**Background**

Our crews test and seal leaking joints in 600 mm gravity sewers, between manholes and without digging. We build our own field equipment and need a towed inflatable packer with a camera skid. The packer isolates one joint, tests it with air and, if it leaks, injects two liquids that gel in the soil. The operator watches from the truck.

**Goals**

- Build 20 rigs a year.
- Isolate a joint in a 600 mm bore. Grout left in the tool's own void: at most 15 litres a joint.
- Let sewage run through the packer while a joint is treated.
- Show the operator the whole bore at the packer's near end, and report the void's pressure.
- Let the camera skid be changed in the field to suit our other pipe sizes.
- Factory cost up to €18,000 a rig; tooling up to €15,000 in all.

**Constraints**

- Everything goes in through a 610 mm manhole opening. The complete rig weighs at most 120 kg.
- The winch pulls with up to 3 kN, either way. The rig may catch on a displaced joint.
- The truck supplies chamber air at 3 bar, test air at 0.7 bar and the two liquids at 4 bar. Air lines end in DN5 quick couplings, grout lines in 1/2 inch dripless couplings.
- One 11 mm, eight-core cable brings isolated 24 V DC; the rig uses 10 W in steady work.
- Camera, lamps and connectors are IP68. The camera housing stands 2 bar of water outside.
- Grit, sewage and knocks are normal. The camera must survive it when the skid rolls over.
- The pumps, winch, regulators and stop button stay on the truck.

Our workshop cuts, machines, welds, bends and assembles. Regional suppliers offer casting, forging, moulding, rubber work, extrusion, gears, coating, circuit boards and standard parts.

## Design

**1. What the pipe and the winch demand**

Three loads size the rig: 3 bar in the chambers, 3 kN on the tow line, and the same 3 kN on one wheel caught at a step. The void sees less. Check valves that open at 2.2 bar leave 4 − 2.2 = 1.8 bar of grout there, so the chambers at 3 bar keep their seal.

**2. An open core with two chambers**

A closed drum would dam the sewer. I use a rolled 304 tube, 402 mm outside and 4 mm thick, with everything else arranged round its bore. Chamber pressure puts 0.3 × 201 / 4 = 15 MPa into it; it would buckle only at over 30 bar.

One rubber skin, 12 mm thick, covers the core. Its two ends and its middle are held down, which makes two chambers. It is 496 mm across when slack and must grow 21% to reach 600 mm. Its two bias-cut plies are of nylon cord that stretches about 25% and then locks.

The middle sets the wasted grout. Two rubber fillers, 20 and 15 mm thick, lift the 80 mm wide band to 502 mm diameter. Counting the sloping skin beside it at half depth, the void is about 12 litres. Without the fillers it would be about 19, over the limit.

**3. Holding the skin without trusting glue**

A moulded bladder bonded to the core is the obvious alternative. The skin lifts at its edge with an estimated 18 N/mm, more than I would ask of a cemented edge in sewage, and a deep bladder mould would take much of the tooling money. So the skin is a plain tube, wrapped from sheet and cured on a mandrel, and steel hoops are swaged over it.

Each end ferrule is 40 × 5 mm. It squeezes the skin by 2 of its 12 mm, and by 5 of 12 over two 3 mm wire ribs. The ribs still hold when the stretched skin thins.

The ends lie on seats 35 mm above the core. Solid steel seats would weigh 19 kg each. A welded box of rim, wall and flange weighs about 4.4 kg. The 29 kg saved is about a quarter of the 120 kg allowed.

Moulded rubber end rings, 520 mm across, stand outside skin and band as bumpers. They carry no pressure.

**4. Ports through the middle**

Five nipples pass through the band: test air, flushing, two for grout and one for pressure. Each stands in a boss welded to the core. Its flange squeezes the skin by 2.2 mm onto the boss, whose round rib keeps the stretching hole from creeping out. An O-ring backs this up. The grout outlets face each other so that the jets mix. The pressure transducer's diaphragm is flush in the void, so there is no line to fill or bleed.

**5. Rails that carry tow and wheels**

Two 10 mm stainless rails are welded along the bore and reach 295 mm beyond each face. At 300 mm their tips would catch the wheels when a carrier is lifted off. They take the chains and the wheel carriers, so the skin carries no tow load.

A caught wheel bends a rail's 63 × 10 mm prong. Flatwise it takes 3,000 N × 30 mm = 90 N m, or 86 MPa; edgewise 250 N m, or 38 MPa. With the direct pull that is about 130 MPa. Beside a bolt hole I estimate 170, against a yield of about 210.

Four 125 mm wheels run 30° below level, with their treads on a 589 mm circle. The slack packer rides 11 mm low; inflation centres it and lifts the wheels clear. Each wheel carries about 450 N (900 N / 4 / cos 60°) on two sealed 6201 bearings.

A caught wheel has to take the full 3 kN, over three times the 90 kg that a rubber-tyred one of this size is rated for. So each wheel is turned in one piece from aluminium. Its 6 mm web carries 3,000 / (46 × 6) = 11 MPa, and its bearings stand about 3 kN each at rest. The M12 axle bends with 1,500 N × 9.5 mm = 14 N m, or about 150 MPa at its thread.

**6. A skid that stays upright**

The tow load runs through the two 18 mm runners, not through the camera. Two tow ropes hook into their tips toward the winch, and two bridle ropes leave the tips toward the packer. Each bridle rope has its own shackle and chain to a rail. One shared shackle would be simpler, but it gives no resistance to roll. Each 6 mm chain carries 1,500 N, or 27 MPa in its two wires.

The ropes' angles press each runner inward with about 310 N. The 8 mm aluminium legs take this with about 80 MPa at their slots. The slots are open, so a leg draws off its loosened screws and one for another pipe goes on.

Three guard rods run over the camera. A rolled-over skid puts up to 110 N on one rod's end. At the end toward the packer that alone would bend it with 235 MPa; horns on the lamp plate, 1 mm inside the rods, catch it and bring this to about 120. The shorter end, toward the winch, takes 157 MPa unaided.

**7. Seeing the joint**

The camera looks back at the packer. A bought board camera and C-mount lens serve the cost aim better than a pan-and-tilt head. With a 1/2 inch sensor, a 6 mm lens shows 4.8 / 6 × 1,100 = 880 mm of height at the packer, about 1,100 mm away on taut chains. The camera sits 29 mm below the pipe's centre, so 658 mm is needed.

Focus and iris each have a small gear motor and a 3:1 gear pair. I allow 0.15 N m for a stiff lens ring, which is 0.05 N m at the motor, its rated load. At 40°/s the motor turns at 20 of its 30 rpm. Pins stop each ring before the lens's own stops.

The housing is a 76 mm stainless tube with an O-ring at each end. At 2 bar its thinnest wall, 1.8 mm, carries 4 MPa.

**8. Cable and hoses**

The trunk cable enters at the far end, where a mesh grip takes its drag. It runs through the bore and along the left chain to the skid, with slack for taut chains. A clamp on a welded post takes the grout hoses' drag. Lamp and camera leads are potted in the rubber rear cap, whose push-on connector mates as the cap goes on.

**Making 20 a year**

- Core, seat rims and hoops: rolled and welded.
- Rails, seat walls, legs, carrier plates and lamp plate: laser-cut, without tooling.
- Nipples, bosses, wheels and housing parts: turned.
- Clamp halves: milled from block.
- Skin: wrapped and cured on a plain mandrel.
- End rings and rear cap: the only rubber pieces that need moulds of our own.
- Bought: bearings, chain, ropes, valves, fittings, transducer, lens, sensor, motors and connectors.

**Assembly and service**

1. Weld the core and try its seams with air and soap.
2. Cement the fillers, slide on the skin, then swage band and ferrules.
3. Fit nipples, end rings, valves and hoses.
4. Bolt on chains and wheel carriers.
5. Build the camera on its tray and close the tube dry.
6. Join legs, runners and clamp; lay in the camera; hook up ropes and cable.

Once the lamp leads are unplugged, two slackened nuts open the camera clamp. The transducer comes out through the bore.

**Check against the brief**

- 600 mm bore: met by size. Under 589 mm the wheels lift the packer, and at about 567 mm its top jams. The legs' tips clear the wall by only 2.6 mm, so worn runners must be changed in time.
- 610 mm opening: 520 mm across passes, as does the 438 mm wide skid. With carriers off the packer is still 1,280 mm long; tipping it into the pipe is to be tested, once the buyer has given the manhole's inside width.
- Mass: estimates run from 90 to 103 kg; to be weighed.
- 3 kN: met by calculation for the rails. The carrier arms at an estimated 140 MPa, the runners at 130 and a caught wheel are to be tested. With a caught runner the need is missed, since only friction keeps its leg from drawing out of the clamp. Two M6 screws can't grip that hard, so removable pins through leg and clamp must lock it; their size has to be worked out for 3 kN at the runner, which the leg's length multiplies at the pins, and then tested. Above about 550 N the pull may lift the skid; how far it tilts at 3 kN has to be worked out, and may call for ballast.
- Roll-over: the rods hold a resting skid, at 157 of about 210 MPa; a fall loads them harder and has to be worked out. But the cable's connector and the lamp's hood on the left, and a lamp's lead on the right, stand outside them and land first. They must move inside, or the rods further out; to be tested.
- 3 bar chambers: missed outside a pipe; inside one, to be tested on a real sleeve. Unbacked, the skin swells to 650 mm or more and lifts at the ferrules' edges more than twice as hard, so it must be inflated only in a pipe. Sooner or later a crew will fill it beside the truck, so plies, ferrules and the middle band with its holes must hold 3 bar there too, with the trade's margin against bursting. That has to be worked out and proved with water, and may take wider ferrules and a stronger band. Filling takes about a minute through passages under 4 mm.
- Test air and grout pressure: to be tested with the sleeve.
- Void: about 12 litres by calculation; to be tested.
- Through-flow: met, once water stands 112 mm deep at the end ring's lip.
- View: enough by calculation with the chains taut and the skid level, but a tilt of 5° uses up the margin; to be tested. Void pressure: met by the transducer, which reads to 4 bar where grout reaches 1.8.
- Other pipe sizes: missed so far. The skid's legs change in the field, but those for other pipes are still to be drawn; their length and slope have to be worked out from each pipe's bore.
- Truck couplings and cable: met, with two DN5 air plugs, two 1/2 inch dripless couplings and 8-pin connectors on 11 mm cable.
- 10 W: lamps take 6, the sensor 1.5 and the transducer up to 0.5; whether the board keeps to the other 2 is to be tested.
- IP68 and 2 bar: to be tested.
- Grit, sewage and knocks: not shown; wear and corrosion need a trial in a sewer.
- Cost: not costed; suppliers' prices must be gathered and held against €18,000 a rig and €15,000 for tooling before release. The wrapped skin, laser-cut parts and bought camera serve it.

I haven't yet drawn the legs' pins, the roll-over guard's change or any change to the sleeve's hold into the model below. All three hold up its release, the sleeve first, because a burst could injure the crew.

design.py (build123d, millimetres) builds the pieces and their assembly, and ends with product, the parts list, where each made piece names the folder of its shop programs. Its other words: bodies: what moves as one, the first standing still; joins: how the copies of a body hold; joints: a tree, each at 0 in the pose drawn; stops: copies that meet at the end of a range; couples: gears, screws, belts and cables; rolls: how it runs on the floor; cables: drawn only; order: each copy with the way it comes from, and how far; show: about six seconds of the product at work; along: threaded on before the wire is fixed; slings: cloth or cord fast to two bodies; yearly: how many are made in a year; spec: the ratings, loads, sizes and flows of such a product; drives: what moves each axis. Part 1 of 4:

FILE: design.py
"""Sleeve packer for 600 mm sewers, and the camera skid that is chained to it."""
import math

from build123d import *


# ---------------------------------------------------------------- threads: (major diameter, pitch)
G18, G14 = (9.728, 0.907), (13.157, 1.337)  # ISO 228 pipe threads G1/8 and G1/4
C_MOUNT, C_MOUNT_FOCUS = (25.4, 0.794), 17.526  # 1 inch x 32 lens thread, and the C-mount's distance from its face to the sensor
M12, M12_BORE, M12_DEPTH, M12_CARRIER = (12, 1), 8.7, 9, 8.4  # A-coded round connector, IEC 61076-2-101
UNF_7_16 = (11.11, 1.27)  # 7/16 inch x 20, the stud of a micro circular bulkhead connector
CLEAR = {1.6: 1.8, 3: 3.4, 5: 5.5, 6: 6.6, 8: 9, 12: 13}  # clearance holes

# ---------------------------------------------------------------- skid; y runs from the clamp's back
LEG_DROP = 38  # degrees below level
LEG_W, LEG_T, LEG_FROM, LEG_TO = 63, 8, 48, 278  # its ends count from the camera's axis; the tip stays inside the runner's track
LEG_FOOT_W, LEG_FLARE, LEG_BLEND = 71, (248, 262), 30  # it widens to its foot between these two distances from the axis
LEG_Y = 28  # middle of the legs
LEG_BOLTS = (-23, 23)  # across the leg
LEG_SCREW_AT, LEG_SLOT_TO, LEG_SLOTS = 60, 79, (-18, 18)  # a leg draws off its loosened screws, to be changed for another pipe size
LEG_WINDOW = (156, 36, 8)  # middle, length, width
RUNNER_D, RUNNER_AT, RUNNER_FLAT = 18, 271, 5  # the flats count from its middle
STUD_L, STUD_OUT = 30, 19  # the studs in a runner, and how far they stand out of it
RUNNER_STRAIGHT, RUNNER_BEND, RUNNER_R, RUNNER_TIP, RUNNER_NOSE = 195, 22, 80, 45, 2  # the rear half mirrors the front
SPARE_SEAT, SPARE_SEAT_W, SPARE_PITCH = 166, 44, 22  # flats for the struts of other pipe sizes
ROPE_D, ROPE_HOLE, STOP_HOLE, STOP_BACK = 5, 5.5, 11, 14  # a keyhole in each tip takes a rope's ball stop
KEEPER, KEEPER_L, KEEPER_SEAT, KEEPER_AT = 3, 12, 2.98, (4.5, 5)  # a pin across it keeps a slack rope in: from the rope, from the tip
AXIS_Z = RUNNER_D / 2 + RUNNER_AT * math.sin(math.radians(LEG_DROP)) + (LEG_T + RUNNER_FLAT) * math.cos(math.radians(LEG_DROP))

CLAMP_L, CLAMP_R, CLAMP_BORE, CLAMP_GAP = 85, 47, 39.3, 1.5
KEEL_R = 50  # the cradle is thicker between the legs, where it takes the ropes' squeeze
CLAMP_BLEND = 5.5  # inside corners
HINGE_X, KNUCKLE_R, KNUCKLE_L, KNUCKLE_RELIEF, KNUCKLE_PLAY = -51, 9.5, 20, 11, 0.2
HINGE_PIN, HINGE_PIN_L, HINGE_SEAT, HINGE_BORE = 8, 80, 7.98, 8.1
CLAMP_OPEN = 132  # until the connector on the left guard rod meets the cradle
EAR_X, CAP_EAR, CRADLE_EAR = 64, 13, 10
CLAMP_BOLT_X, CLAMP_BOLTS = 57, (12, 73)
LEG_LUG, LEG_LUG_T = 66, 13
GUARDS = ((140, 1), (90, -1), (40, -1))  # angle of each lug's face, and the side of it that the lug is on
GUARD_LUG, GUARD_LUG_T = 66, 10.5
TAB_FROM, TAB_TO, TAB_T, TAB_BOLT_AT, TAB_BOLTS = 53, 70, 6, 59, (15, 70)
GUARD_D, GUARD_L, GUARD_Y, GUARD_NOSE = 10, 435, -140, 4
PAD_T, PAD_W, PAD_ARC = 1.5, 81, 144  # rubber linings of the clamp

# ---------------------------------------------------------------- camera housing
TUBE_D, TUBE_Y, TUBE_L = 76, -146, 406
TUBE_BORE = 68
END_THREAD, END_THREAD_L, END_RELIEF = (72, 1.5), 11, 3  # both ends alike
SEAL_BORE, SEAL_DEPTH, SPIGOT_D, SPIGOT_L = 68.6, 27, 68.5, 25
SEAL_GROOVE = (65.4, -22, -19.3)  # root diameter, from, to; for an O-ring 65 x 2
SPIGOT_RELIEF = (69.6, -3, 0)
BULKHEAD_FLANGE, BULKHEAD_L, BULKHEAD_TAIL = 6, 80, 66
WELL_D, WELL_FLOOR = 54, -68  # the well holds the connector and the cap's potted splices
WELL_MOUTH, WELL_CONE, WELL_KEY = 66, (-20, -8), (20, 6, 5)  # two holes in its floor take a long pin key: radius, diameter, depth
# A wet-mate micro circular connector with 8 pins: the cap pushes its plug straight on, and the cap's screws keep it there
WET_D, SOCKET_H, SOCKET_HEX, SOCKET_STUD, WET_PLUG_L, WET_STEM_L = 15.5, 23, (19, 6.4), 12.7, 32, 8
SOCKET_HOLE, SOCKET_GROOVE, SOCKET_NUT, NUT_ROOM = 11.2, (12, 17.4, 1.5), (17.5, 5.5), (26, 6)  # an O-ring 12 x 2 seals it; its nut lets it be turned to suit the cap
BEAD_GROOVE = (74.4, 3, 5)  # takes the bead of the rubber cap
SPANNER_HOLE, SPANNER_DEPTH, RING_SPANNER, NOSE_SPANNER = 4, 4, 24, 33  # for pin spanners
NOSE_L, NOSE_BORE = 25, 40
WINDOW_D, WINDOW_T, WINDOW_Z, WINDOW_ROOM = 50, 5, 11, 51
WINDOW_GROOVE, WINDOW_GROOVE_DEPTH = (44, 49.4), 1.5  # for an O-ring 44 x 2, which the water presses against the inner wall; the glass lies on the land inside it
RING_THREAD, RING_Z, RING_L = (56, 1), 16.8, 7.5
RING_RELIEF = (56.4, RING_Z, RING_Z + 2)
GASKET_T, GASKET_BITE = 1, 0.1

CAP_D, CAP_L, CAP_FLOOR, CAP_Y, CAP_EDGE = 82, 20, 4, -160, 3
CAP_BORE, CAP_BEAD = 74.4, 73.2  # before it is stretched on
CAP_RIM, CAP_RIM_L, CAP_SEAM = 80.8, 6, (80, 0.6)  # the skirt steps in at its mouth, beyond a seam: root diameter, width
CAP_SCREWS, CAP_SCREW_Z, CAP_SCREW_L = (30, 150, 270), 3, 12  # screws through the skirt and the bulkhead's flange reach into the resin, and take the lead's pull
CAP_ROOM, POTTED, RESIN_PLAY = (70, 4), 44, 0.6  # the resin fills this room behind the flange, the snout, and the well to that depth from the cap's back
WIRE_SLOT = 5  # the lamps' wires reach the snout by a slot that is open toward the tube all along, so that the cap draws off its mould; resin fills it
BLOCK_ANGLE, BLOCK_R, BLOCK_W, BLOCK_L, BLOCK_BLEND = 55, 60, 24, 35, 2.5
SNOUT_R, SNOUT_D, SNOUT_TIP, SNOUT_END, SNOUT_STEPS = 50, 19.8, 17.4, 78, 4
BOSS_R, BOSS_D, BOSS_L, BOSS_EDGE = 28, 17, 8, 2
RELIEF_R, RELIEF_ARC, RELIEF_D, RELIEF_RIBS = 45, 50, 12, 7
RELIEF_HOLE, RELIEF_BORE, RELIEF_FLANGE = 11.4, 8.6, (13.8, 1.5)  # the boss squeezes the bend relief's spigot onto the jacket, and a flange holds it behind the floor
LEAD_BEND, LEAD_TURN, LEAD_END = 27, 40, 9  # the jacket runs on for 28 in the resin, with a clip crimped on its end as an anchor
LEAD_D, LAMP_LEAD_D, TRUNK_D, WIRE_D = 9, 7, 11, 2
LEADS_APART = 7.2

# ---------------------------------------------------------------- inside the camera
TRAY_T, TRAY_W, TRAY_TOP, TRAY_FOOT, TRAY_FOOT_W, TRAY_BEND, TRAY_TAPER = 2, 52, -17.5, 13, 26, 2, 25
TRAY_SCREWS = ((-7, -26), (7, -26))
PLATE_D, PLATE_T, LENS_PLATE_Y = 67.2, 2.5, 186.5
TRAY_Y = TUBE_Y + BULKHEAD_L
TRAY_L = LENS_PLATE_Y - TRAY_Y
PILLAR_L, PILLAR_R, PILLAR_ANGLES = 30, 28, (90, 210, 330)
WIRE_WAY, GROMMET_D = (28, 40, 7), 10  # radius, angle and size of the hole for the focus motor's wires
MODULE_W, MODULE_L, MODULE_NOSE, MODULE_SCREWS = 32, 22, 29, 26
CHIP = (10, 9, 1.5)
LENS_D, LENS_RING_D, LENS_L = 28, 32, 77.5
PILOT_PLAY, MOTOR_SEAT = 0.05, 4.02  # each plate is centred on the lens and centres its motor, which sets the gears' distance
GEAR_MODULE, GEAR_TEETH, PINION_TEETH, BACKLASH = 0.5, 78, 26, 0.08
MESH_Z = 8.8  # the middle of both gears' teeth, in front of their plate
GEAR_BORE, GEAR_HUB, GEAR_HUB_L, GEAR_W = 32.05, 37, 3.7, 3
PINION_BORE, PINION_HUB, PINION_HUB_L, PINION_W = 3.02, 9, 4.5, 5
GEAR_Z, PINION_Z = MESH_Z - GEAR_W / 2 - GEAR_HUB_L, MESH_Z - PINION_W / 2 - PINION_HUB_L
GEAR_CENTRES = GEAR_MODULE * (GEAR_TEETH + PINION_TEETH) / 2
FOCUS_RANGE, IRIS_RANGE = 120, 80
DOG_D, DOG_L, DOG_TURN = 2, 8, 3 * 360 / GEAR_TEETH  # a ring gear's long set screw points down, three teeth away from the pinion
STOP_PIN, STOP_PIN_L, STOP_PIN_SEAT, STOP_PIN_R = 2.5, 10, 2.48, 22  # it meets a pin at each end of the range, before the lens meets its own stop
BOARD_L, BOARD_W, BOARD_T, BOARD_CORNER, BOARD_Y, BOARD_POST = 130, 46, 1.6, 2, 40, 10
BOARD_HOLES = [(x, y) for x in (-18, 18) for y in (-60, 60)]
BOARD_PLUGS = {"supply": (0, -58), "sensor": (0, 59), "iris": (-12, 49), "focus": (12, 49)}
DRYER_Y, DRYER = 132, (30, 40, 10)
N20_W = 12  # width
N20_H = 10  # thickness over the flats
N20_GEARS = 9  # gearbox length
N20_CAN = 15  # motor length behind the gearbox
N20_BACK = 27  # length behind the front, terminals or encoder included
N20_SHAFT = 3  # shaft diameter
N20_FLAT = 2.5  # shaft over its flat
N20_SHAFT_L = 10  # shaft length from the front
N20_BOSS = 4  # boss round the shaft, diameter
N20_BOSS_H = 0.8  # boss height
N20_APART = 9  # the two M1.6 threads, centre to centre
N20_ENCODER = 0  # width of the encoder's board, 0 without

# ---------------------------------------------------------------- lamps
LAMP_X, LAMP_Z, LAMP_PLATE_Y, LAMP_PLATE_T = 28, 51.5, 215, 4
LAMP_PLATE_R, LAMP_PLATE_BORE, LAMP_PLATE_FOOT, LAMP_EAR = 58, 39, 10, 11
LAMP_SCREWS = ((-29.5, 35), (29.5, 35))
HORN_W, HORN_GAP = 8, 1  # a guard rod that is knocked inward lands on a horn of the lamp plate
COLLAR_R, COLLAR_BORE, COLLAR_T, COLLAR_BOSS = 46, 76.2, 12, 6
COLLAR_EAR, COLLAR_EAR_W, COLLAR_SLIT, COLLAR_SCREW = 58, 22, 2, 52
LAMP_TAIL, LAMP_TAIL_L, LAMP_NECK, LAMP_NECK_L, LAMP_D, LAMP_SHOULDER = M12, 18, 16, 17, 26, 55
LAMP_THREAD, LAMP_L, LAMP_BORE, LAMP_FLOOR, LAMP_WAY = (24, 1), 65, 17, 22, 6
LAMP_RELIEFS = ((10.4, -2, 0), (22.4, LAMP_SHOULDER, LAMP_SHOULDER + 2))
GLASS_D, GLASS_T, INSERT_L = 22, 3, 4
BEZEL_D, BEZEL_LIP, HOOD_D, HOOD_L, HOOD_MOUTH = 27, 2, 40, 26, 35
BEZEL_DEPTH = LAMP_L - LAMP_SHOULDER + GLASS_T + 2 * (GASKET_T - 2 * GASKET_BITE)
BEZEL_RELIEF = (24.4, 10.5, 12.5)
LAMP_PLUG_TURNS = (-8, 125)  # the way in which the left and the right lead leave
PLUG_D, PLUG_L, PLUG_ARM, PLUG_AT = 16, 17.5, 15, 11  # elbow plugs, from the mouth of the shell
PLUG_NUT_D, PLUG_THREAD, PLUG_SEAL, PLUG_COLLAR = 20, 7, 1.2, 1.5  # the nut draws the collar onto an O-ring 8.5 x 1.5 on that mouth
COUPLER_D, COUPLER_L, COUPLER_AT, TIE_Y = 28, 58, (-73, 120, 42), 132

# ---------------------------------------------------------------- packer; angles count from its level right side
PACKER_AT, PACKER_YAW, PACKER_ROLL = (-21, 1215), 2, 11
SLEEVE_D, SLEEVE_L, LIP_D = 520, 690, 376
FACE_T, FACE_EDGE, FACE_LINE = 14, 9, (500, 2, 1)  # the line round the face: diameter, width, depth
SKIRT_L, SKIRT_EDGE = 36, 3  # an end ring is a bumper and holds no pressure; its skirt is cemented over the ferrule, and the slack packer lies on it
CORE_D, CORE_T = 402, 4  # the chambers press on it with 3 bar; between its two seats it buckles at over 30
CORE_L = SLEEVE_L - 2 * FACE_T
# The skin is a plain tube, cured on a mandrel and then slid on: an airtight lining, two plies of stretch cord at 20 degrees either side of the axis, and the tread.
# Endless steel rings, swaged down on its two ends and its middle, make two chambers of it, so no bond carries their pressure. The cords give 25% and then lock:
# each tread lies 135 long on the pipe, leaves a void of about 12 litres to be grouted, and lifts a ring's edge with 18 N a mm. Where no pipe backs it, it stops
# at a diameter of 650 and lifts with 42 N a mm; the plies then carry 47 N a mm, a tenth of their strength.
INNER_FILLER_T, OUTER_FILLER_T, LINING_T, CORDS_T, COVER_T = LAYERS = 20, 15, 4, 3, 5  # from the core outward
GLUE = 0.05  # room for cement or bonding gum
INNER_FILLER_R, OUTER_FILLER_R, LINING_R, CORDS_R, COVER_R = (CORE_D / 2 + k * GLUE + sum(LAYERS[:k]) for k in range(1, len(LAYERS) + 1))
SEAT_H, SKIN_T = sum(LAYERS[:2]), sum(LAYERS[2:])
SEAT_R = CORE_D / 2 + SEAT_H
SEAT_L, SEAT_T, WALL_T, WALL_LAND, WALL_PLAY = 50, 4, 3, 4, 0.4  # each end lies on a welded box: a rim, an airtight wall and an outer flange
RIB_D, RIBS = 3, (18, 34)  # two wires on the rim key into the lining; from the core's end
FERRULE_W, FERRULE_T, FERRULE_AT = 40, 5, 6  # the skin's squeeze and its lift load a ferrule with 130 MPa in the pipe, 160 unbacked
WEB_L, BAND_T, BAND_HOLE = 80, 4, 40  # the band over the two fillers: 95 MPa beside a nipple's hole in the pipe, 170 unbacked
HOOP_EDGE, FERRULE_SLIP, BAND_SLIP = 1.5, 2.5, 2  # both have round edges, and are pressed on over the ribs with a radius so much larger
FERRULE_BITE, BAND_BITE = 2, 1.2  # a ferrule squeezes the skin by 17%, 42% over the ribs, so that it still grips when the skin is stretched thin
FERRULE_R, BAND_R = (SEAT_R + SKIN_T - bite for bite in (FERRULE_BITE, BAND_BITE))
SWAGE_PLUG_PLAY, SWAGE_PLUG_STEM = 0.05, 23  # while the band is swaged, steel plugs keep its holes round, and their stems keep them over the bosses
GROOVES, GROOVE_W, GROOVE_DEPTH, RELIEF_DRAFT = (0, 120, 240), 12.4, 4, 30
FRAME_R, FRAME_ASIDE, FRAME, FRAME_RIB, FRAME_H = 219, 15, (45, 87), 5, 2.5  # the six raised panels of each face
LUG_D, LUG_L, LUG_R, LUG_THREAD = 10, 18, 198.5, 12  # tapped lugs behind the screws in the grooves
RING_BUSH_L, RING_HOLE = 9, 8.7  # those screws tighten on steel bushes, which the rubber grips
CHAMBER_Y = 165
AIR_SPIGOT, AIR_SPIGOT_L, AIR_HEX, AIR_NIPPLE_L, AIR_BORE = 16, 8, (24, 8), 15, 6  # an air nipple's spigot is welded airtight to the core
# Each of the web's nipples stands in a boss that is welded to the core. Its collar seats on the core, so that its flange squeezes the cured skin on the boss by 18%;
# an O-ring 21 x 2 backs that up. Its two flats lie in a hole of the same shape, so that it can't turn
NIPPLE_FLANGE, NIPPLE_BITE, WEB_BOSS_BORE, WEB_BOSS_LEAD, BEAD_ROOM = 38, 2.2, 24.5, 1.5, 3
WEB_RIB_W, WEB_RIB_H = 4, 3  # a round rib on each boss keys into the lining and squeezes the skin by 43%, so that the stretching skin can't draw its hole out of the seal
NIPPLE_COLLAR_D, NIPPLE_COLLAR_L, NIPPLE_L, NIPPLE_GROOVE = WEB_BOSS_BORE - 0.1, SEAT_H + SKIN_T - NIPPLE_BITE, 62, (21.4, 20, 22.7)
TEST_NIPPLE = dict(thread=(16, 1.5), flats=13, port=G18, head=3, bore=6)
GROUT_NIPPLE = dict(thread=(20, 1.5), flats=17, port=G14, head=12, bore=8)
SENSOR_NIPPLE, SENSOR_STEM = dict(GROUT_NIPPLE, head=3, bore=11.2), 11  # the transducer's stem fills it, and its diaphragm lies flush in the void
NIPPLE_PORT_L, NIPPLE_RUN_OUT, FLATS_PLAY = 12, 2.5, 0.3
OUTLET_D, OUTLET_Z, OUTLET_ROOF = 7.5, -6, 2  # the grout nipples' outlets face each other, so that the two jets mix
CARTRIDGE_L = 10  # a check valve shuts the mouth of each test nipple against the grout
AIR_PORTS = ((153, CHAMBER_Y), (90, SLEEVE_L - CHAMBER_Y))
TEST_PORTS = ((90, SLEEVE_L / 2), (22, SLEEVE_L / 2))  # test air; flushing plug
GROUT_PORTS = ((107, SLEEVE_L / 2), (124, SLEEVE_L / 2))  # far enough apart for an elbow to be screwed in between its neighbours
SENSOR_PORTS = ((141, SLEEVE_L / 2),)
WEB_PORTS = [(*at, size) for ports, size in ((TEST_PORTS, TEST_NIPPLE), (GROUT_PORTS, GROUT_NIPPLE), (SENSOR_PORTS, SENSOR_NIPPLE)) for at in ports]
CORE_HOLES = [(*at, AIR_SPIGOT + FLATS_PLAY, None) for at in AIR_PORTS] + [(angle, z, size["thread"][0] + 1, size["flats"] + FLATS_PLAY) for angle, z, size in WEB_PORTS]
FILLER_HOLES, SKIN_HOLES = ([(angle, z, d, None) for angle, z, _ in WEB_PORTS] for d in (NIPPLE_FLANGE + 2 * BEAD_ROOM, WEB_BOSS_BORE + 0.5))
VALVE_L = 28
THIN_HOSE, AIR_HOSE, GROUT_HOSE, TAIL_L = (6, 10), (8, 13), (10, 17), 18  # bore, outside
ELBOW_W, ELBOW_K, ELBOW_STAND = 14, 8.4, 2
BRACKET_ANGLE, BRACKET_Y, BRACKET_T, BRACKET_FROM, BRACKET_W = 156, 625, 5, 125, 66
BRACKET_HOLES, BRACKET_HOLE = ((141, -19), (141, 19)), 14.5
HOSE_POST_Y, HOSE_POST_D, HOSE_POST_L, HOSE_POST_THREAD = 640, 25, 40, 14  # it takes the drag of the grout hoses
JAW, JAW_PITCH, JAW_BITE = (30, 53, 13.5), 29, 0.2  # half a twin clamp, DIN 3015-3 group 2

# A wheel carrier's sizes count outward from the axis, along it from the end face, and upward from the wheel's middle.
WHEEL_DROP = 30  # degrees below level
WHEEL_D, WHEEL_W, WHEEL_RIM, WHEEL_AT = 125, 28, 10, (232, 330)  # the treads lie on a circle of 589, so the swelling sleeve lifts them off the pipe
BEARING = (12, 32, 10)  # 6201
SPACER_D, FORK_W, CHEEK_T, CHEEK_NOSE = 17, 32, 5, 17
# When one wheel is stopped against the winch's full pull, it bends the rail's prong with 130 MPa, under 170 beside a hole, and the carrier's arm with 140.
RAIL_T, RAIL_UP, RAIL_IN, RAIL_OUT, RAIL_TIP = 10, 25, 133, 180, (150, 295)  # the tip clears the wheel, so that a carrier lifts straight off
PRONG_IN, PRONG_Y = 117, (-100, -20, 215)  # the inner edge widens to this between the first two places, and tapers to the tip from the third
RAIL_TOP = RAIL_UP + RAIL_T
ARM_T, ARM_BOLTS, ARM_BOLT_L, STAY_BOLT_L = 8, ((167, 215), (167, 280)), 20, 80
ARM_OUTLINE = ((145, 201), (182, 201), (239, 310), (239, 350), (187, 385), (154, 385), (145, 310))
POST_T, POST_W, POST_AT, POST_DOWN = 12, 60, (161, 349), 26
STAY_AT, STAY_D, STAY_WALL = (174, 370), 9, 1
CHAIN_BOLT, CHAIN_SLANTS = (130, 130), {-1: 0, 1: 18}  # the near chains pull straight ahead, past the posts; the far ones meet
CHAIN_BOSS_D, CHAIN_BOSS_L = 22, 10  # it holds the end link off the rail, so that the links which stand on edge pass under it
CHAIN_D, CHAIN_P, CHAIN_W, CHAIN_SLACK = 6, 42, 24, 0.4  # DIN 763
CHAIN_LINKS = 9
SHACKLE_D, SHACKLE_R, SHACKLE_LEG, SHACKLE_PIN, SHACKLE_Z = 8, 16, 30, 10, 13
# Each near chain has its own shackle and bridle rope: the two taut lines, side by side, keep the skid upright when the pull lifts it.
NEAR_SHACKLES, FAR_SHACKLE, EYE_R, EYES_APART = ((30, 769), (-30, 731)), (60, 1128), 7.6, 13
TOW_SHACKLE_Y = -850  # the tow ropes are 1.5 m long, so they hardly squeeze the runners together; each lies in a loop
TOW_LOOP = ((0.3, 0, 0), (0.8, 110, 0), (0.8, 390, 0), (0.26, 300, 0), (0.34, -60, 14), (0.82, -25, 0))
ROPE_BOWS = {(0, 1): ((0.6, -10, 0), (0.84, -12, 55)), (0, -1): ((0.42, 0, 0), (0.56, 66, 0), (0.8, 22, 76)),
             **{(1, side): [(share, side * aside, up) for share, aside, up in TOW_LOOP] for side in (-1, 1)}}
GRIP_D, GRIP_L, GRIP_AT = 14, 140, (-35, -130)  # a mesh grip on the far shackle takes the drag of the cable from the truck
TRUNK_PLUG_AT, TAPE_T, TAPE_W = (158, 90), 2, 36


# ================================================================ sketches and small bodies that recur
def polar(r, degrees):
    return r * math.cos(math.radians(degrees)), r * math.sin(math.radians(degrees))


def section(outside, inside=()):
    """Half section of a round piece about z, from its outer and inner lines of (diameter, z), both with z rising."""
    inside = inside or [(0, outside[0][1]), (0, outside[-1][1])]
    with BuildSketch(Plane.XZ) as half:
        with BuildLine():
            Polyline([(d / 2, z) for d, z in [*outside, *inside[::-1]]], close=True)
        make_face()
    return half.sketch


def band(d, z0, z1, to):
    """Section of a groove between the diameters d and to."""
    return section([(max(d, to), z0), (max(d, to), z1)], [(min(d, to), z0), (min(d, to), z1)])


def hexagon_line(flats, z0, height):
    """Outer line that turns a hexagon's corners off."""
    corners, edge = flats * 1.16, flats * 0.046
    return [(flats - 0.1, z0), (corners, z0 + edge), (corners, z0 + height - edge), (flats - 0.1, z0 + height)]


def hexagon(flats, z0, height):
    with BuildPart() as body:
        with BuildSketch(Plane.XY.offset(z0)):
            RegularPolygon(flats / 2, 6, major_radius=False)
        extrude(amount=height)
        revolve(section(hexagon_line(flats, z0, height)), mode=Mode.INTERSECT)
    return body.part


def key_socket(flats, top):
    with BuildSketch(Plane.XY.offset(top)) as key:
        RegularPolygon(flats / 2, 6, major_radius=False)
    return key.sketch


def barbs(hose, z0=0):
    """Outer line of a hose tail."""
    step = (TAIL_L - 3) / 3
    return [(hose + 0.4, z0)] + [p for k in range(3) for p in ((hose + 0.4, z0 + 3 + k * step), (hose + 1.2, z0 + 3 + k * step))] + [(hose, z0 + TAIL_L)]


def teeth(count, z):
    """Involute spur teeth at 20 degrees, with a tooth on +x."""
    pitch = GEAR_MODULE * count / 2
    base, tip, root = pitch * math.cos(math.radians(20)), pitch + GEAR_MODULE, pitch - 1.25 * GEAR_MODULE
    involute = lambda r: math.tan(a := math.acos(min(base / r, 1))) - a
    half = lambda r: math.degrees((math.pi * GEAR_MODULE / 2 - BACKLASH) / (2 * pitch) + involute(pitch) - involute(r) + (r == root) * 0.06 / root)
    with BuildSketch(Plane.XY.offset(z)) as wheel:
        with BuildLine():
            for k in range(count):
                at = 360 * k / count
                for side in (-1, 1):
                    ThreePointArc([polar(r, at + side * half(r)) for r in (root, pitch, tip)])
                ThreePointArc([polar(tip, at + side * half(tip)) for side in (-1, 0, 1)])
                ThreePointArc([polar(root, at + a) for a in (half(root), 180 / count, 360 / count - half(root))])
        make_face()
    return wheel.sketch


LOW, HIGH = (Align.CENTER, Align.CENTER, Align.MIN), (Align.CENTER, Align.CENTER, Align.MAX)


def flat_ring(outside, bore, thickness):
    with BuildPart() as ring:
        Cylinder(outside / 2, thickness, align=LOW)
        Cylinder(bore / 2, thickness, align=LOW, mode=Mode.SUBTRACT)
    return ring.part


# ================================================================ standard parts
CAP_HEADS = {1.6: (3, 1.5), 3: (5.5, 2.5), 5: (8.5, 4), 6: (10, 5)}  # diameter, key
HEXAGONS = {3: (5.5, 2, 2.4), 5: (8, 3.5, 4.7), 6: (10, 4, 5.2), 8: (13, 5.3, 6.8), 12: (18, 7.5, 10.8)}  # flats, head, nut
THIN_NUTS = {12: (18, 6), 14: (21, 7), 16: (24, 8), 20: (30, 10)}
WASHERS = {6: (12, 6.4, 1.6), 8: (24, 8.4, 2)}
LOCK_WASHER = (14.8, 8.2, 2)  # DIN 127, M8, pressed flat


def shank(d, length, top=0):
    tip = min(0.12 * d, 0.6)
    return [(d - 2 * tip, -length), (d, tip - length), (d, top)]


def make_cap_screw(d, length):
    head, key = CAP_HEADS[d]
    with BuildPart() as screw:
        revolve(section([*shank(d, length), (head, 0), (head, 0.9 * d), (head - 0.17 * d, d)]))
        extrude(key_socket(key, d), amount=-0.55 * d, mode=Mode.SUBTRACT)
    return screw.part


def make_sunk_screw(d, length):
    with BuildPart() as screw:
        revolve(section([*shank(d, length, -0.62 * d), (2.24 * d, 0)]))
        extrude(key_socket(d // 2 + 1, 0), amount=-0.44 * d, mode=Mode.SUBTRACT)
    return screw.part


def make_set_screw(d, length):
    with BuildPart() as screw:
        revolve(section(shank(d, length)))
        extrude(key_socket(0.45 * d, 0), amount=-0.58 * d, mode=Mode.SUBTRACT)
    return screw.part


def make_hex_bolt(d, length):
    with BuildPart() as bolt:
        revolve(section(shank(d, length)))
        add(hexagon(HEXAGONS[d][0], 0, HEXAGONS[d][1]))
    return bolt.part


def make_nut(d, thin=False, nylon=False):
    flats, height = THIN_NUTS[d] if thin else HEXAGONS[d][::2]
    with BuildPart() as nut:
        add(hexagon(flats, 0, height))
        if nylon:
            revolve(section([(0.94 * flats, height), (0.8 * flats, height + max(0.3 * d, 1.5))]))
        Cylinder(d / 2, 4 * height, mode=Mode.SUBTRACT)
    return nut.part


def make_axle_nut():
    """All-metal lock nut, DIN 980."""
    with BuildPart() as nut:
        add(hexagon(HEXAGONS[12][0], 0, 9))
        revolve(section([(17, 9), (15, 12)]))
        Cylinder(6, 12, align=LOW, mode=Mode.SUBTRACT)
    return nut.part


def make_washer(d):
    return flat_ring(*WASHERS[d])


def make_o_ring(bore, cord):
    with BuildPart() as ring:
        Torus((bore + cord) / 2, cord / 2)
    return ring.part


def make_standoff(length):
    with BuildPart() as post:
        add(hexagon(5.5, 0, length))
        Cylinder(1.5, length, align=LOW, mode=Mode.SUBTRACT)
    return post.part


def make_pin(d, length):
    with BuildPart() as pin:
        Cylinder(d / 2, length, align=LOW)
        chamfer(pin.edges().filter_by(GeomType.CIRCLE), min(0.1 * d, 0.6))
    return pin.part


def make_wing_screw():
    with BuildPart() as screw:
        revolve(section([*shank(8, ARM_BOLT_L), (16, 0), (12.5, 10)]))
        for side in (-1, 1):
            with BuildSketch(Plane.XZ):
                with BuildLine():
                    Polyline((side * 9, 18.5), (side * 2, 8), (side * 2, 2), (side * 6, 2), (side * 18, 9.5))
                    ThreePointArc((side * 18, 9.5), (side * 17.5, 18), (side * 9, 18.5))
                make_face()
            extrude(amount=1.8, both=True)
    return screw.part


def make_eye_screw():
    with BuildPart() as screw:
        revolve(section([*shank(6, STAY_BOLT_L), (12, 0), (12, 2), (3, 5)]))
        with Locations(Location((0, 0, 13), (90, 0, 0))):
            Torus(8.5, 2.2)
    return screw.part


# ================================================================ skid
def make_leg():
    """Along x from the camera's axis, its upper face on z = 0."""
    edge = [(LEG_FROM, LEG_W / 2), (LEG_FLARE[0], LEG_W / 2), (LEG_FLARE[1], LEG_FOOT_W / 2), (LEG_TO, LEG_FOOT_W / 2)]
    with BuildPart() as leg:
        with BuildSketch() as outline:
            Polygon(*[(x, -y) for x, y in edge], *edge[::-1], align=None)
            fillet(outline.vertices().filter_by_position(Axis.X, *LEG_FLARE), LEG_BLEND)
            fillet(outline.vertices().group_by(Axis.X)[0] + outline.vertices().group_by(Axis.X)[-1], 2)
            with Locations([(LEG_FROM, y) for y in LEG_SLOTS]):
                SlotCenterToCenter(2 * (LEG_SLOT_TO - LEG_FROM), CLEAR[6], mode=Mode.SUBTRACT)
            with Locations((LEG_WINDOW[0], 0)):
                SlotOverall(*LEG_WINDOW[1:], mode=Mode.SUBTRACT)
            with Locations([(RUNNER_AT, y) for y in LEG_BOLTS]):
                Circle(CLEAR[6] / 2, mode=Mode.SUBTRACT)
        extrude(amount=-LEG_T)
    return leg.part


RUNNER_SEATS = ((0, LEG_FOOT_W + 0.6), (-SPARE_SEAT, SPARE_SEAT_W), (SPARE_SEAT, SPARE_SEAT_W))
SPARE_HOLES = [end * SPARE_SEAT + side * SPARE_PITCH / 2 for end in (-1, 1) for side in (-1, 1)]


def runner_tip(end):
    """The middle of a runner's end face, with z pointing out of it."""
    way = Vector(*polar(1, 90 + RUNNER_BEND))
    at = Vector(-RUNNER_R, RUNNER_STRAIGHT) + Vector(*polar(RUNNER_R, RUNNER_BEND)) + way * RUNNER_TIP
    return Location(Plane((at.X, end * at.Y, 0), x_dir=(0, 0, 1), z_dir=(way.X, end * way.Y, 0)))


def stop_hole(end):
    """Across a runner's tip, in the plane of its bend."""
    return runner_tip(end) * Pos(0, 0, -STOP_BACK) * Rot(90, 0, 0)


def keeper_hole(end):
    """Across the keyhole's slot, which opens toward the inside of the bend."""
    return runner_tip(end) * Pos(0, -end * KEEPER_AT[0], -KEEPER_AT[1]) * Rot(0, 90, 0)


def make_runner():
    """Along y; its tips turn toward the camera (-x), its flats face +z."""
    with BuildPart() as runner:
        with BuildLine():
            middle = Line((0, -RUNNER_STRAIGHT), (0, RUNNER_STRAIGHT))
            for end in (-1, 1):
                bend = JernArc(middle @ (end > 0), (0, end), RUNNER_R, end * RUNNER_BEND)
                Line(bend @ 1, runner_tip(end).position)
        with BuildSketch(Plane(runner_tip(-1) * Rot(0, 0, 90))):
            Circle(RUNNER_D / 2)
        sweep()
        chamfer(runner.faces().filter_by(GeomType.PLANE).edges(), RUNNER_NOSE)
        for y, width in RUNNER_SEATS:
            with Locations((0, y, RUNNER_FLAT)):
                Box(RUNNER_D, width, RUNNER_D, align=LOW, mode=Mode.SUBTRACT)
        with Locations([(0, y) for y in SPARE_HOLES]):
            Cylinder(CLEAR[5] / 2, RUNNER_D, mode=Mode.SUBTRACT)
        with Locations([(0, y) for y in LEG_BOLTS]):  # M6, for the studs
            Cylinder(3, RUNNER_D, mode=Mode.SUBTRACT)
        for end in (-1, 1):  # the ball stop drops into the cross hole, and its rope into the slot
            with BuildSketch(Plane(runner_tip(end))):
                with Locations((0, -end * RUNNER_D / 2)):
                    SlotCenterToCenter(RUNNER_D, ROPE_HOLE, rotation=90)
            extrude(amount=-STOP_BACK, mode=Mode.SUBTRACT)
            with Locations(stop_hole(end)):
                Cylinder(STOP_HOLE / 2, RUNNER_D + 2, mode=Mode.SUBTRACT)
            with Locations(keeper_hole(end)):
                Cylinder(KEEPER_SEAT / 2, RUNNER_D, mode=Mode.SUBTRACT)
    return runner.part


def clamp_outline(side, ear, lugs):
    """Half a clamp above (1) or below (-1) the split: ring, knuckle, ear and lugs of (angle, side, reach, thickness)."""
    with BuildSketch() as outline:
        Circle(CLAMP_R)
        if side < 0:
            with BuildLine():
                keel = CenterArc((0, 0), KEEL_R, 180 + LEG_DROP, 180 - 2 * LEG_DROP)
                Polyline(keel @ 1, (0, 0), keel @ 0)
            make_face()
        with Locations((HINGE_X, 0)):
            Circle(KNUCKLE_R)
        with Locations((EAR_X / 2, 0)):
            Rectangle(EAR_X, 2 * ear)
        for angle, way, reach, thickness in lugs:
            with Locations(Rot(0, 0, angle) * Pos(reach / 2, way * thickness / 2)):
                Rectangle(reach, thickness)
        offset(amount=CLAMP_BLEND)
        offset(amount=-CLAMP_BLEND)
        touch = -side * math.degrees(math.acos(KNUCKLE_R / (-HINGE_X - CLAMP_BORE)))
        heel = Vector(HINGE_X, 0) + Vector(*polar(KNUCKLE_R, touch))
        with BuildLine():  # the split, which runs round the knuckle
            Polyline(heel, (-CLAMP_BORE + 0.5, side * CLAMP_GAP / 2), (2 * EAR_X, side * CLAMP_GAP / 2), (2 * EAR_X, -side * 2 * EAR_X),
                     (-2 * EAR_X, -side * 2 * EAR_X), (-2 * EAR_X, 0), (HINGE_X - KNUCKLE_R, 0))
            ThreePointArc((HINGE_X - KNUCKLE_R, 0), (HINGE_X, -side * KNUCKLE_R), heel)
        make_face(mode=Mode.SUBTRACT)
        Circle(CLAMP_BORE, mode=Mode.SUBTRACT)
    return outline.sketch


def bolt_slots(z0):
    """Open slots, into which the clamp's bolts slide from the side."""
    with BuildSketch(Plane.XZ.offset(-z0)) as slots:
        with Locations([(EAR_X, z) for z in CLAMP_BOLTS]):
            SlotCenterToCenter(2 * (EAR_X - CLAMP_BOLT_X), CLEAR[6])
    return slots.sketch


LEG_LUGS = ((-LEG_DROP, 1, LEG_LUG, LEG_LUG_T), (180 + LEG_DROP, -1, LEG_LUG, LEG_LUG_T))
LEG_SCREW_Z = [CLAMP_L - LEG_Y - y for y in LEG_SLOTS]
GUARD_LUGS = [(angle, way, GUARD_LUG, GUARD_LUG_T) for angle, way in GUARDS]
KNUCKLE_CUT = -30  # the reliefs beside the knuckles run from here outward


def lug_face(angle, way):
    """The radial face of a lug: x outward, z out of the metal."""
    return Location(Plane((0, 0, 0), x_dir=(*polar(1, angle), 0), z_dir=(*polar(1, angle - 90 * way), 0)))


def make_cradle():
    """The clamp's lower half, about z."""
    with BuildPart() as cradle:
        extrude(clamp_outline(-1, CRADLE_EAR, LEG_LUGS), amount=CLAMP_L, dir=(0, 0, 1))
        with Locations((KNUCKLE_CUT, -KNUCKLE_RELIEF, CLAMP_L / 2)):
            Box(EAR_X, EAR_X, CLAMP_L - 2 * KNUCKLE_L, align=(Align.MAX, Align.MIN, Align.CENTER), mode=Mode.SUBTRACT)
        extrude(bolt_slots(0), amount=CRADLE_EAR + 0.5, dir=(0, -1, 0), mode=Mode.SUBTRACT)
        for angle, way, *_ in LEG_LUGS:
            with Locations(lug_face(angle, way) * Pos(LEG_FROM, 0, 0)):  # the leg butts on the wall of its seat
                Box(EAR_X, 3 * CLAMP_L, CLAMP_R, align=(Align.MIN, Align.CENTER, Align.MIN), mode=Mode.SUBTRACT)
            with Locations([Pos(0, 0, z) * lug_face(angle, way) * Pos(LEG_SCREW_AT, 0, 0) for z in LEG_SCREW_Z]):
                Cylinder(3, LEG_LUG_T + 1, align=HIGH, mode=Mode.SUBTRACT)
        with Locations((HINGE_X, 0)):
            Cylinder(HINGE_SEAT / 2, CLAMP_L, align=LOW, mode=Mode.SUBTRACT)
    return cradle.part


def make_clamp_cap():
    with BuildPart() as cap:
        extrude(clamp_outline(1, CAP_EAR, GUARD_LUGS), amount=CLAMP_L, dir=(0, 0, 1))
        with Locations([(KNUCKLE_CUT, KNUCKLE_RELIEF, z) for z in (0, CLAMP_L)]):
            Box(EAR_X, EAR_X, 2 * (KNUCKLE_L + KNUCKLE_PLAY), align=(Align.MAX, Align.MAX, Align.CENTER), mode=Mode.SUBTRACT)
        extrude(bolt_slots(0), amount=CAP_EAR + 0.5, dir=(0, 1, 0), mode=Mode.SUBTRACT)
        with Locations([Pos(0, 0, z) * lug_face(*guard) * Pos(TAB_BOLT_AT, 0, 0) for guard in GUARDS for z in TAB_BOLTS]):
            Cylinder(CLEAR[5] / 2, GUARD_LUG_T, align=HIGH, mode=Mode.SUBTRACT)
        with Locations((HINGE_X, 0)):
            Cylinder(HINGE_BORE / 2, CLAMP_L, align=LOW, mode=Mode.SUBTRACT)
    return cap.part


def make_clamp_pad():
    with BuildPart() as pad:
        revolve(band(2 * CLAMP_BORE, -PAD_W / 2, PAD_W / 2, 2 * (CLAMP_BORE - PAD_T)), revolution_arc=PAD_ARC)
    return pad.part


def make_guard_tab():
    with BuildPart() as tab:
        with BuildSketch():
            with Locations(((TAB_FROM + TAB_TO) / 2, 0)):
                RectangleRounded(TAB_TO - TAB_FROM, CLAMP_L, 1)
            with Locations([(TAB_BOLT_AT, z - CLAMP_L / 2) for z in TAB_BOLTS]):
                Circle(CLEAR[5] / 2, mode=Mode.SUBTRACT)
        extrude(amount=TAB_T)
    return tab.part


def make_guard_rod():
    with BuildPart() as rod:
        Cylinder(GUARD_D / 2, GUARD_L, align=LOW)
        fillet(rod.edges().filter_by(GeomType.CIRCLE), GUARD_NOSE)
    return rod.part


# ================================================================ camera housing
def minor(thread):
    """Diameter to which an inside thread is bored."""
    return thread[0] - thread[1]


def tube_end(thread_d):
    """Inner line at either end of the tube, by depth: thread, lead-in and seal bore."""
    lead = END_THREAD_L + END_RELIEF
    return [(END_THREAD[0] + 1, 0), (thread_d, (END_THREAD[0] + 1 - thread_d) / 2), (thread_d, lead), (SEAL_BORE + 1.2, lead), (SEAL_BORE, lead + 2),
            (SEAL_BORE, SEAL_DEPTH), (TUBE_BORE, SEAL_DEPTH + 0.5)]


TUBE_RELIEF = (END_THREAD[0] + 0.4, END_THREAD_L, END_THREAD_L + END_RELIEF)


def make_camera_tube():
    end = tube_end(END_THREAD[0])
    with BuildPart() as tube:
        revolve(section([(TUBE_D, 0), (TUBE_D, TUBE_L)], end + [(d, TUBE_L - z) for d, z in end[::-1]]))
        revolve(band(*TUBE_RELIEF, TUBE_BORE), mode=Mode.SUBTRACT)
        revolve(band(TUBE_RELIEF[0], TUBE_L - TUBE_RELIEF[2], TUBE_L - TUBE_RELIEF[1], TUBE_BORE), mode=Mode.SUBTRACT)
    return tube.part


SPIGOT = [(SPIGOT_D - 1, -SPIGOT_L), (SPIGOT_D, 1 - SPIGOT_L), (SPIGOT_D, -END_THREAD_L), (END_THREAD[0] - 2, -END_THREAD_L), (END_THREAD[0], 1 - END_THREAD_L),
          (END_THREAD[0], 0), (TUBE_D, 0)]
BULKHEAD_OUTSIDE = [(BULKHEAD_TAIL - 1, -BULKHEAD_L), (BULKHEAD_TAIL, 0.5 - BULKHEAD_L), (BULKHEAD_TAIL, -SPIGOT_L), *SPIGOT,
                    (TUBE_D, BULKHEAD_FLANGE - 0.4), (TUBE_D - 0.8, BULKHEAD_FLANGE)]
BULKHEAD_WELL = [(WELL_D, WELL_FLOOR), (WELL_D, WELL_CONE[0]), (WELL_MOUTH, WELL_CONE[1]), (WELL_MOUTH, BULKHEAD_FLANGE - 0.5), (WELL_MOUTH + 1, BULKHEAD_FLANGE)]
TRAY_THREAD, CAP_THREAD = 7, (TUBE_D - WELL_MOUTH) / 2
NUT_SEAT = NUT_ROOM[1] - BULKHEAD_L


def cap_screw_seat(angle, d):
    """On the bulkhead, at that diameter, with z outward."""
    return Rot(0, 0, angle) * Pos(d / 2, 0, CAP_SCREW_Z) * Rot(0, 90, 0)


def make_bulkhead():
    """z points out of the tube's rear end."""
    with BuildPart() as bulkhead:
        revolve(section(BULKHEAD_OUTSIDE, [(NUT_ROOM[0], -BULKHEAD_L), (NUT_ROOM[0], NUT_SEAT), (SOCKET_HOLE, NUT_SEAT), (SOCKET_HOLE, WELL_FLOOR), *BULKHEAD_WELL]))
        for groove in (SEAL_GROOVE, SPIGOT_RELIEF, BEAD_GROOVE):
            revolve(band(*groove, TUBE_D + 1), mode=Mode.SUBTRACT)
        with Locations([(x, y, -BULKHEAD_L) for x, y in TRAY_SCREWS]):
            Cylinder(1.5, TRAY_THREAD, align=LOW, mode=Mode.SUBTRACT)
            Cylinder(1.25, TRAY_THREAD + 1.5, align=LOW, mode=Mode.SUBTRACT)
        with Locations([cap_screw_seat(angle, TUBE_D) for angle in CAP_SCREWS]):
            Cylinder(1.5, CAP_THREAD + 1, align=HIGH, mode=Mode.SUBTRACT)
        with Locations([(side * WELL_KEY[0], 0, WELL_FLOOR) for side in (-1, 1)]):
            Cylinder(WELL_KEY[1] / 2, WELL_KEY[2], align=HIGH, mode=Mode.SUBTRACT)
    return bulkhead.part


NOSE_OUTSIDE = [*SPIGOT, (TUBE_D, NOSE_L - 2), (TUBE_D - 4, NOSE_L)]


def nose_inside(thread_d):
    return [(NOSE_BORE, -SPIGOT_L), (NOSE_BORE, WINDOW_Z), (WINDOW_ROOM, WINDOW_Z),
            (WINDOW_ROOM, RING_Z), (thread_d, RING_Z), (thread_d, NOSE_L - (RING_THREAD[0] + 1 - thread_d) / 2), (RING_THREAD[0] + 1, NOSE_L)]


def make_nose():
    with BuildPart() as nose:
        revolve(section(NOSE_OUTSIDE, nose_inside(RING_THREAD[0])))
        for groove in (SEAL_GROOVE, SPIGOT_RELIEF):
            revolve(band(*groove, TUBE_D + 1), mode=Mode.SUBTRACT)
        revolve(band(*RING_RELIEF, WINDOW_ROOM), mode=Mode.SUBTRACT)
        revolve(band(WINDOW_GROOVE[0], WINDOW_Z - WINDOW_GROOVE_DEPTH, WINDOW_Z, WINDOW_GROOVE[1]), mode=Mode.SUBTRACT)
        with Locations([(side * NOSE_SPANNER, 0, NOSE_L) for side in (-1, 1)]):
            Cylinder(SPANNER_HOLE / 2, SPANNER_DEPTH, align=HIGH, mode=Mode.SUBTRACT)
    return nose.part


RING_OUTSIDE = [(RING_THREAD[0] - 1.4, 0), (RING_THREAD[0], 0.7), (RING_THREAD[0], RING_L - 0.7), (RING_THREAD[0] - 1.4, RING_L)]
RING_INSIDE = [(NOSE_BORE, 0), (NOSE_BORE, RING_L - 1), (NOSE_BORE + 2, RING_L)]


def make_window_ring():
    with BuildPart() as ring:
        revolve(section(RING_OUTSIDE, RING_INSIDE))
        with Locations([(side * RING_SPANNER, 0, RING_L) for side in (-1, 1)]):
            Cylinder(SPANNER_HOLE / 2, SPANNER_DEPTH, align=HIGH, mode=Mode.SUBTRACT)
    return ring.part


def make_glass(d, thickness):
    with BuildPart() as glass:
        Cylinder(d / 2, thickness, align=LOW)
        chamfer(glass.edges().filter_by(GeomType.CIRCLE), 0.3)
    return glass.part


def make_window_gasket():
    return flat_ring(WINDOW_ROOM - 0.6, NOSE_BORE + 1, GASKET_T)

def lead_ways():
    """In the rear cap, seen along it: the slot for the lamps' wires, and the one in which their two leads lie side by side."""
    with BuildSketch(Plane.XY.offset(-CAP_FLOOR)) as ways:
        with Locations((SNOUT_R, 0)):
            SlotCenterToCenter(LEADS_APART, LAMP_LEAD_D + 0.2, rotation=90)
            Rectangle(SNOUT_R - BOSS_R, WIRE_SLOT, align=(Align.MAX, Align.CENTER))
    return ways.sketch


CAP_FLANGE = CAP_Y - TUBE_Y  # where the tube's end lies in the cap
CAP_HOLES = [Pos(0, 0, CAP_FLANGE) * cap_screw_seat(angle - BLOCK_ANGLE, CAP_D) for angle in CAP_SCREWS]


def cap_body():
    """Solid, with its back on z = 0 and the junction block along +x."""
    step = CAP_RIM_L - CAP_L
    with BuildSketch() as block:
        with Locations(((BLOCK_R + BOSS_R) / 2, 0)):
            RectangleRounded(BLOCK_R - BOSS_R, BLOCK_W, 4)
    with BuildPart() as cap:
        extrude(block.sketch, amount=-BLOCK_L)
        fillet(cap.edges().group_by(Axis.Z)[0], CAP_EDGE)
        with BuildSketch() as back:
            Circle(CAP_D / 2)
            add(block.sketch)
            fillet(back.vertices().filter_by_position(Axis.X, BOSS_R, CAP_D / 2), BLOCK_BLEND)
        extrude(amount=step)
        fillet(cap.faces().sort_by(Axis.Z)[-1].edges(), CAP_EDGE)
        revolve(section([(CAP_RIM, -CAP_L), (CAP_RIM, step - CAP_SEAM[1]), (CAP_SEAM[0], step - CAP_SEAM[1]), (CAP_SEAM[0], step)]))
        for k in range(SNOUT_STEPS):  # the snout narrows ring by ring
            d = SNOUT_D - k * (SNOUT_D - SNOUT_TIP) / (SNOUT_STEPS - 1)
            with Locations((SNOUT_R, 0, CAP_EDGE - BLOCK_L)):
                Cylinder(d / 2, CAP_EDGE + (k + 1) * (SNOUT_END - BLOCK_L) / SNOUT_STEPS, align=HIGH)
        with Locations((BOSS_R, 0)):
            Cylinder(BOSS_D / 2, BOSS_L, align=LOW)
        fillet(cap.edges(Select.LAST).filter_by(GeomType.CIRCLE).sort_by(Axis.Z)[0], BOSS_EDGE / 2)
        fillet(cap.edges().group_by(Axis.Z)[-1], BOSS_EDGE)
    return cap.part


def moulded_cap():
    bead = CAP_FLANGE + sum(BEAD_GROOVE[1:]) / 2
    with BuildPart() as cap:
        add(cap_body())
        revolve(section([(CAP_BORE, -SNOUT_END), (CAP_BORE, bead - 1), (CAP_BEAD, bead - 0.2), (CAP_BEAD, bead + 0.8), (CAP_BORE, bead + 1),
                         (CAP_BORE, -CAP_FLOOR - CAP_ROOM[1]), (CAP_ROOM[0], -CAP_FLOOR - CAP_ROOM[1]), (CAP_ROOM[0], -CAP_FLOOR)]), mode=Mode.SUBTRACT)
        with Locations((BOSS_R, 0, -CAP_FLOOR)):
            Cylinder(RELIEF_HOLE / 2, CAP_FLOOR + BOSS_L, align=LOW, mode=Mode.SUBTRACT)
        extrude(lead_ways(), amount=CAP_FLOOR - SNOUT_END, mode=Mode.SUBTRACT)
    return cap.part


def make_rear_cap():
    with BuildPart() as cap:
        add(moulded_cap())
        with Locations(CAP_HOLES):
            Cylinder(CLEAR[3] / 2, CAP_D - CAP_ROOM[0], mode=Mode.SUBTRACT)
    return cap.part


def in_resin(share, further=0):
    """On the lead's bend inside the cap, with z along the lead."""
    return Pos(BOSS_R - LEAD_BEND, 0, -CAP_FLOOR - RELIEF_FLANGE[1]) * Rot(0, share * LEAD_TURN, 0) * Pos(LEAD_BEND, 0, -further) * Rot(180, 0, 0)


CAP_PLUG = Pos(0, 0, CAP_FLANGE + WELL_FLOOR + SOCKET_H)  # in the cap
CAP_CLIP = in_resin(1, LEAD_END / 2) * Rot(0, 0, 90)


def make_potting():
    # Resin round the splices, the plug and the ends of the three leads; it is cast in a cup of the well's shape, which holds the plug in its place
    flange, (narrow, wide) = -CAP_FLOOR - CAP_ROOM[1], (CAP_FLANGE + z for z in WELL_CONE)
    with BuildPart() as resin:
        extrude(lead_ways(), amount=CAP_FLOOR - SNOUT_END)
        add(cap_body(), mode=Mode.INTERSECT)
        with Locations((0, 0, flange)):
            Cylinder((TUBE_D + RESIN_PLAY) / 2, SNOUT_END, align=HIGH, mode=Mode.SUBTRACT)
        revolve(section([(WELL_D - 4 * RESIN_PLAY, -POTTED), (WELL_D - RESIN_PLAY, narrow), (WELL_MOUTH - RESIN_PLAY, wide), (WELL_MOUTH - RESIN_PLAY, flange),
                         (CAP_ROOM[0], flange), (CAP_ROOM[0], -CAP_FLOOR)]))
        with BuildLine():
            bend = ThreePointArc([in_resin(share).position for share in (0, 0.5, 1)])
            Line(bend @ 1, in_resin(1, LEAD_END).position)
        with BuildSketch(Plane(in_resin(0))):
            Circle(LEAD_D / 2)
        sweep(mode=Mode.SUBTRACT)
        with Locations(in_resin(0)):
            Cylinder(RELIEF_FLANGE[0] / 2, RELIEF_FLANGE[1], align=HIGH, mode=Mode.SUBTRACT)
        with Locations([(SNOUT_R, side * LEADS_APART / 2, flange) for side in (-1, 1)]):
            Cylinder(LAMP_LEAD_D / 2, SNOUT_END, align=HIGH, mode=Mode.SUBTRACT)
        with Locations(CAP_HOLES):
            Cylinder(CLEAR[3] / 2, CAP_SCREW_L + 1, align=HIGH, mode=Mode.SUBTRACT)
        add([CAP_PLUG * make_rear_plug(), CAP_CLIP * make_lead_clip()], mode=Mode.SUBTRACT)
    return resin.part


def make_lead_clip():
    return make_hose_clip((0, LEAD_D))


def on_relief(share):
    return Pos(-RELIEF_R, 0, 0) * Rot(0, -share * RELIEF_ARC, 0) * Pos(RELIEF_R, 0, 0)


def make_bend_relief():
    """The top of the cap's boss is z = 0."""
    floor = -BOSS_L - CAP_FLOOR
    end = floor - RELIEF_FLANGE[1]
    with BuildPart() as relief:
        with BuildSketch():
            Circle(RELIEF_D / 2)
            Circle(LEAD_D / 2, mode=Mode.SUBTRACT)
        revolve(axis=Axis((-RELIEF_R, 0, 0), (0, -1, 0)), revolution_arc=RELIEF_ARC)
        with Locations([on_relief(0.9 - 0.07 * k) for k in range(RELIEF_RIBS)]):
            add(flat_ring(RELIEF_D + 1, RELIEF_D - 1, 1.2))
        revolve(section([(RELIEF_FLANGE[0], end), (RELIEF_FLANGE[0], floor), (RELIEF_D, floor), (RELIEF_D, 0)], [(RELIEF_BORE, end), (RELIEF_BORE, -2), (LEAD_D, 0)]))
    return relief.part


# ================================================================ the rear connector; its guide pin lies on -x
WET_PINS = [(0, 0)] + [polar(4.8, 180 + 45 * k) for k in range(1, 8)]


def wet_pins(more=0):
    """What stands on the socket's face, grown by so much."""
    with BuildPart() as pins:
        with Locations(WET_PINS):
            Cylinder(1, 12 + more, align=LOW)
        with Locations(polar(4.8, 180)):
            Cylinder(1.25, 14 + more, align=LOW)
    return pins.part


def make_rear_socket():
    """It stands on z = 0, with an O-ring in its hexagon's face."""
    inner, outer, depth = SOCKET_GROOVE
    with BuildPart() as socket:
        revolve(section([*shank(UNF_7_16[0], SOCKET_STUD), (WET_D, 0), (WET_D, SOCKET_H)]))
        add(hexagon(SOCKET_HEX[0], 0, SOCKET_HEX[1]))
        revolve(band(inner, 0, depth, outer), mode=Mode.SUBTRACT)
        with Locations((0, 0, SOCKET_H)):
            add(wet_pins())
    return socket.part


def make_socket_nut():
    with BuildPart() as nut:
        add(hexagon(SOCKET_NUT[0], 0, SOCKET_NUT[1]))
        Cylinder(UNF_7_16[0] / 2, SOCKET_NUT[1], align=LOW, mode=Mode.SUBTRACT)
    return nut.part


def make_rear_plug():
    """Its face on z = 0."""
    with BuildPart() as plug:
        revolve(section([(WET_D - 1, 0), (WET_D, 0.5), (WET_D, WET_PLUG_L), (LEAD_D, WET_PLUG_L + WET_STEM_L)]))
        add(wet_pins(1), mode=Mode.SUBTRACT)
    return plug.part


# ================================================================ M12 connectors; the shell's mouth is z = 0, and the key lies on -x
M12_CONTACTS = (1, [polar(2.5, 45 + 90 * k) for k in range(4)])  # diameter, places


def m12_pins():
    """What stands on the floor of a shell: the pins and the key."""
    d, places = M12_CONTACTS
    with BuildPart() as pins:
        with Locations((0, 0, -M12_DEPTH)):
            Cylinder(M12_BORE / 2 - 0.05, INSERT_L, align=HIGH)
            with Locations(places):
                Cylinder(d / 2, 6.5, align=LOW)
            with Locations((0.55 - M12_BORE / 2, 0)):
                Box(0.8, 1.4, M12_DEPTH - 1, align=LOW)
    return pins.part


def make_plug():
    """Moulded elbow plug; its lead leaves along +x."""
    d, places = M12_CONTACTS
    tip, collar = 0.5 - M12_DEPTH, PLUG_SEAL + PLUG_COLLAR
    with BuildPart() as plug:
        revolve(section([(M12_CARRIER - 0.8, tip), (M12_CARRIER, tip + 0.4), (M12_CARRIER, PLUG_SEAL), (11.8, PLUG_SEAL), (11.8, collar), (9, collar), (9, collar + 1.8),
                         (PLUG_D, collar + 1.8), (PLUG_D, PLUG_L)]))
        fillet(plug.edges().sort_by(Axis.Z)[-1], 4)
        with Locations(Location((0, 0, PLUG_AT), (0, 90, 0))):
            Cone(5.5, 4.5, PLUG_ARM, align=LOW)
            with Locations([(0, 0, PLUG_ARM - z) for z in (1, 3)]):
                Cylinder(5.1, 1)
        with Locations((0, 0, tip)):
            with Locations(places):
                Cylinder(d / 2, 7, align=LOW, mode=Mode.SUBTRACT)
            with Locations((-M12_CARRIER / 2, 0)):
                Box(2 * 0.9, 1.6, M12_DEPTH - 1, align=LOW, mode=Mode.SUBTRACT)
    return plug.part


def make_plug_nut():
    collar = PLUG_SEAL + PLUG_COLLAR
    with BuildPart() as nut:
        revolve(section([(PLUG_NUT_D, -PLUG_THREAD), (PLUG_NUT_D, -1), (PLUG_NUT_D - 2, -0.5), (PLUG_NUT_D - 2, collar + 1.5)],
                        [(M12[0], -PLUG_THREAD), (M12[0], collar), (9.2, collar), (9.2, collar + 1.5)]))
        for z in (-5, -3, 1.5):
            revolve(band(PLUG_NUT_D - 2.8, z, z + 0.6, PLUG_NUT_D + 1), mode=Mode.SUBTRACT)
    return nut.part


# ================================================================ inside the camera
TRAY_HOLES = [(x, BOARD_Y + y - TRAY_Y) for x, y in BOARD_HOLES]


def tray_plan(y0, y1):
    """The tray's outline; it narrows to its two feet, which reach to y0 and y1."""
    side = [(TRAY_FOOT_W / 2, y0), (TRAY_FOOT_W / 2, TRAY_FOOT), (TRAY_W / 2, TRAY_FOOT + TRAY_TAPER),
            (TRAY_W / 2, TRAY_L - TRAY_FOOT - TRAY_TAPER), (TRAY_FOOT_W / 2, TRAY_L - TRAY_FOOT), (TRAY_FOOT_W / 2, y1)]
    with BuildSketch() as plan:
        with BuildLine():
            Polyline(side + [(-x, y) for x, y in side[::-1]], close=True)
        make_face()
        with Locations(TRAY_HOLES):
            Circle(CLEAR[3] / 2, mode=Mode.SUBTRACT)
    return plan.sketch
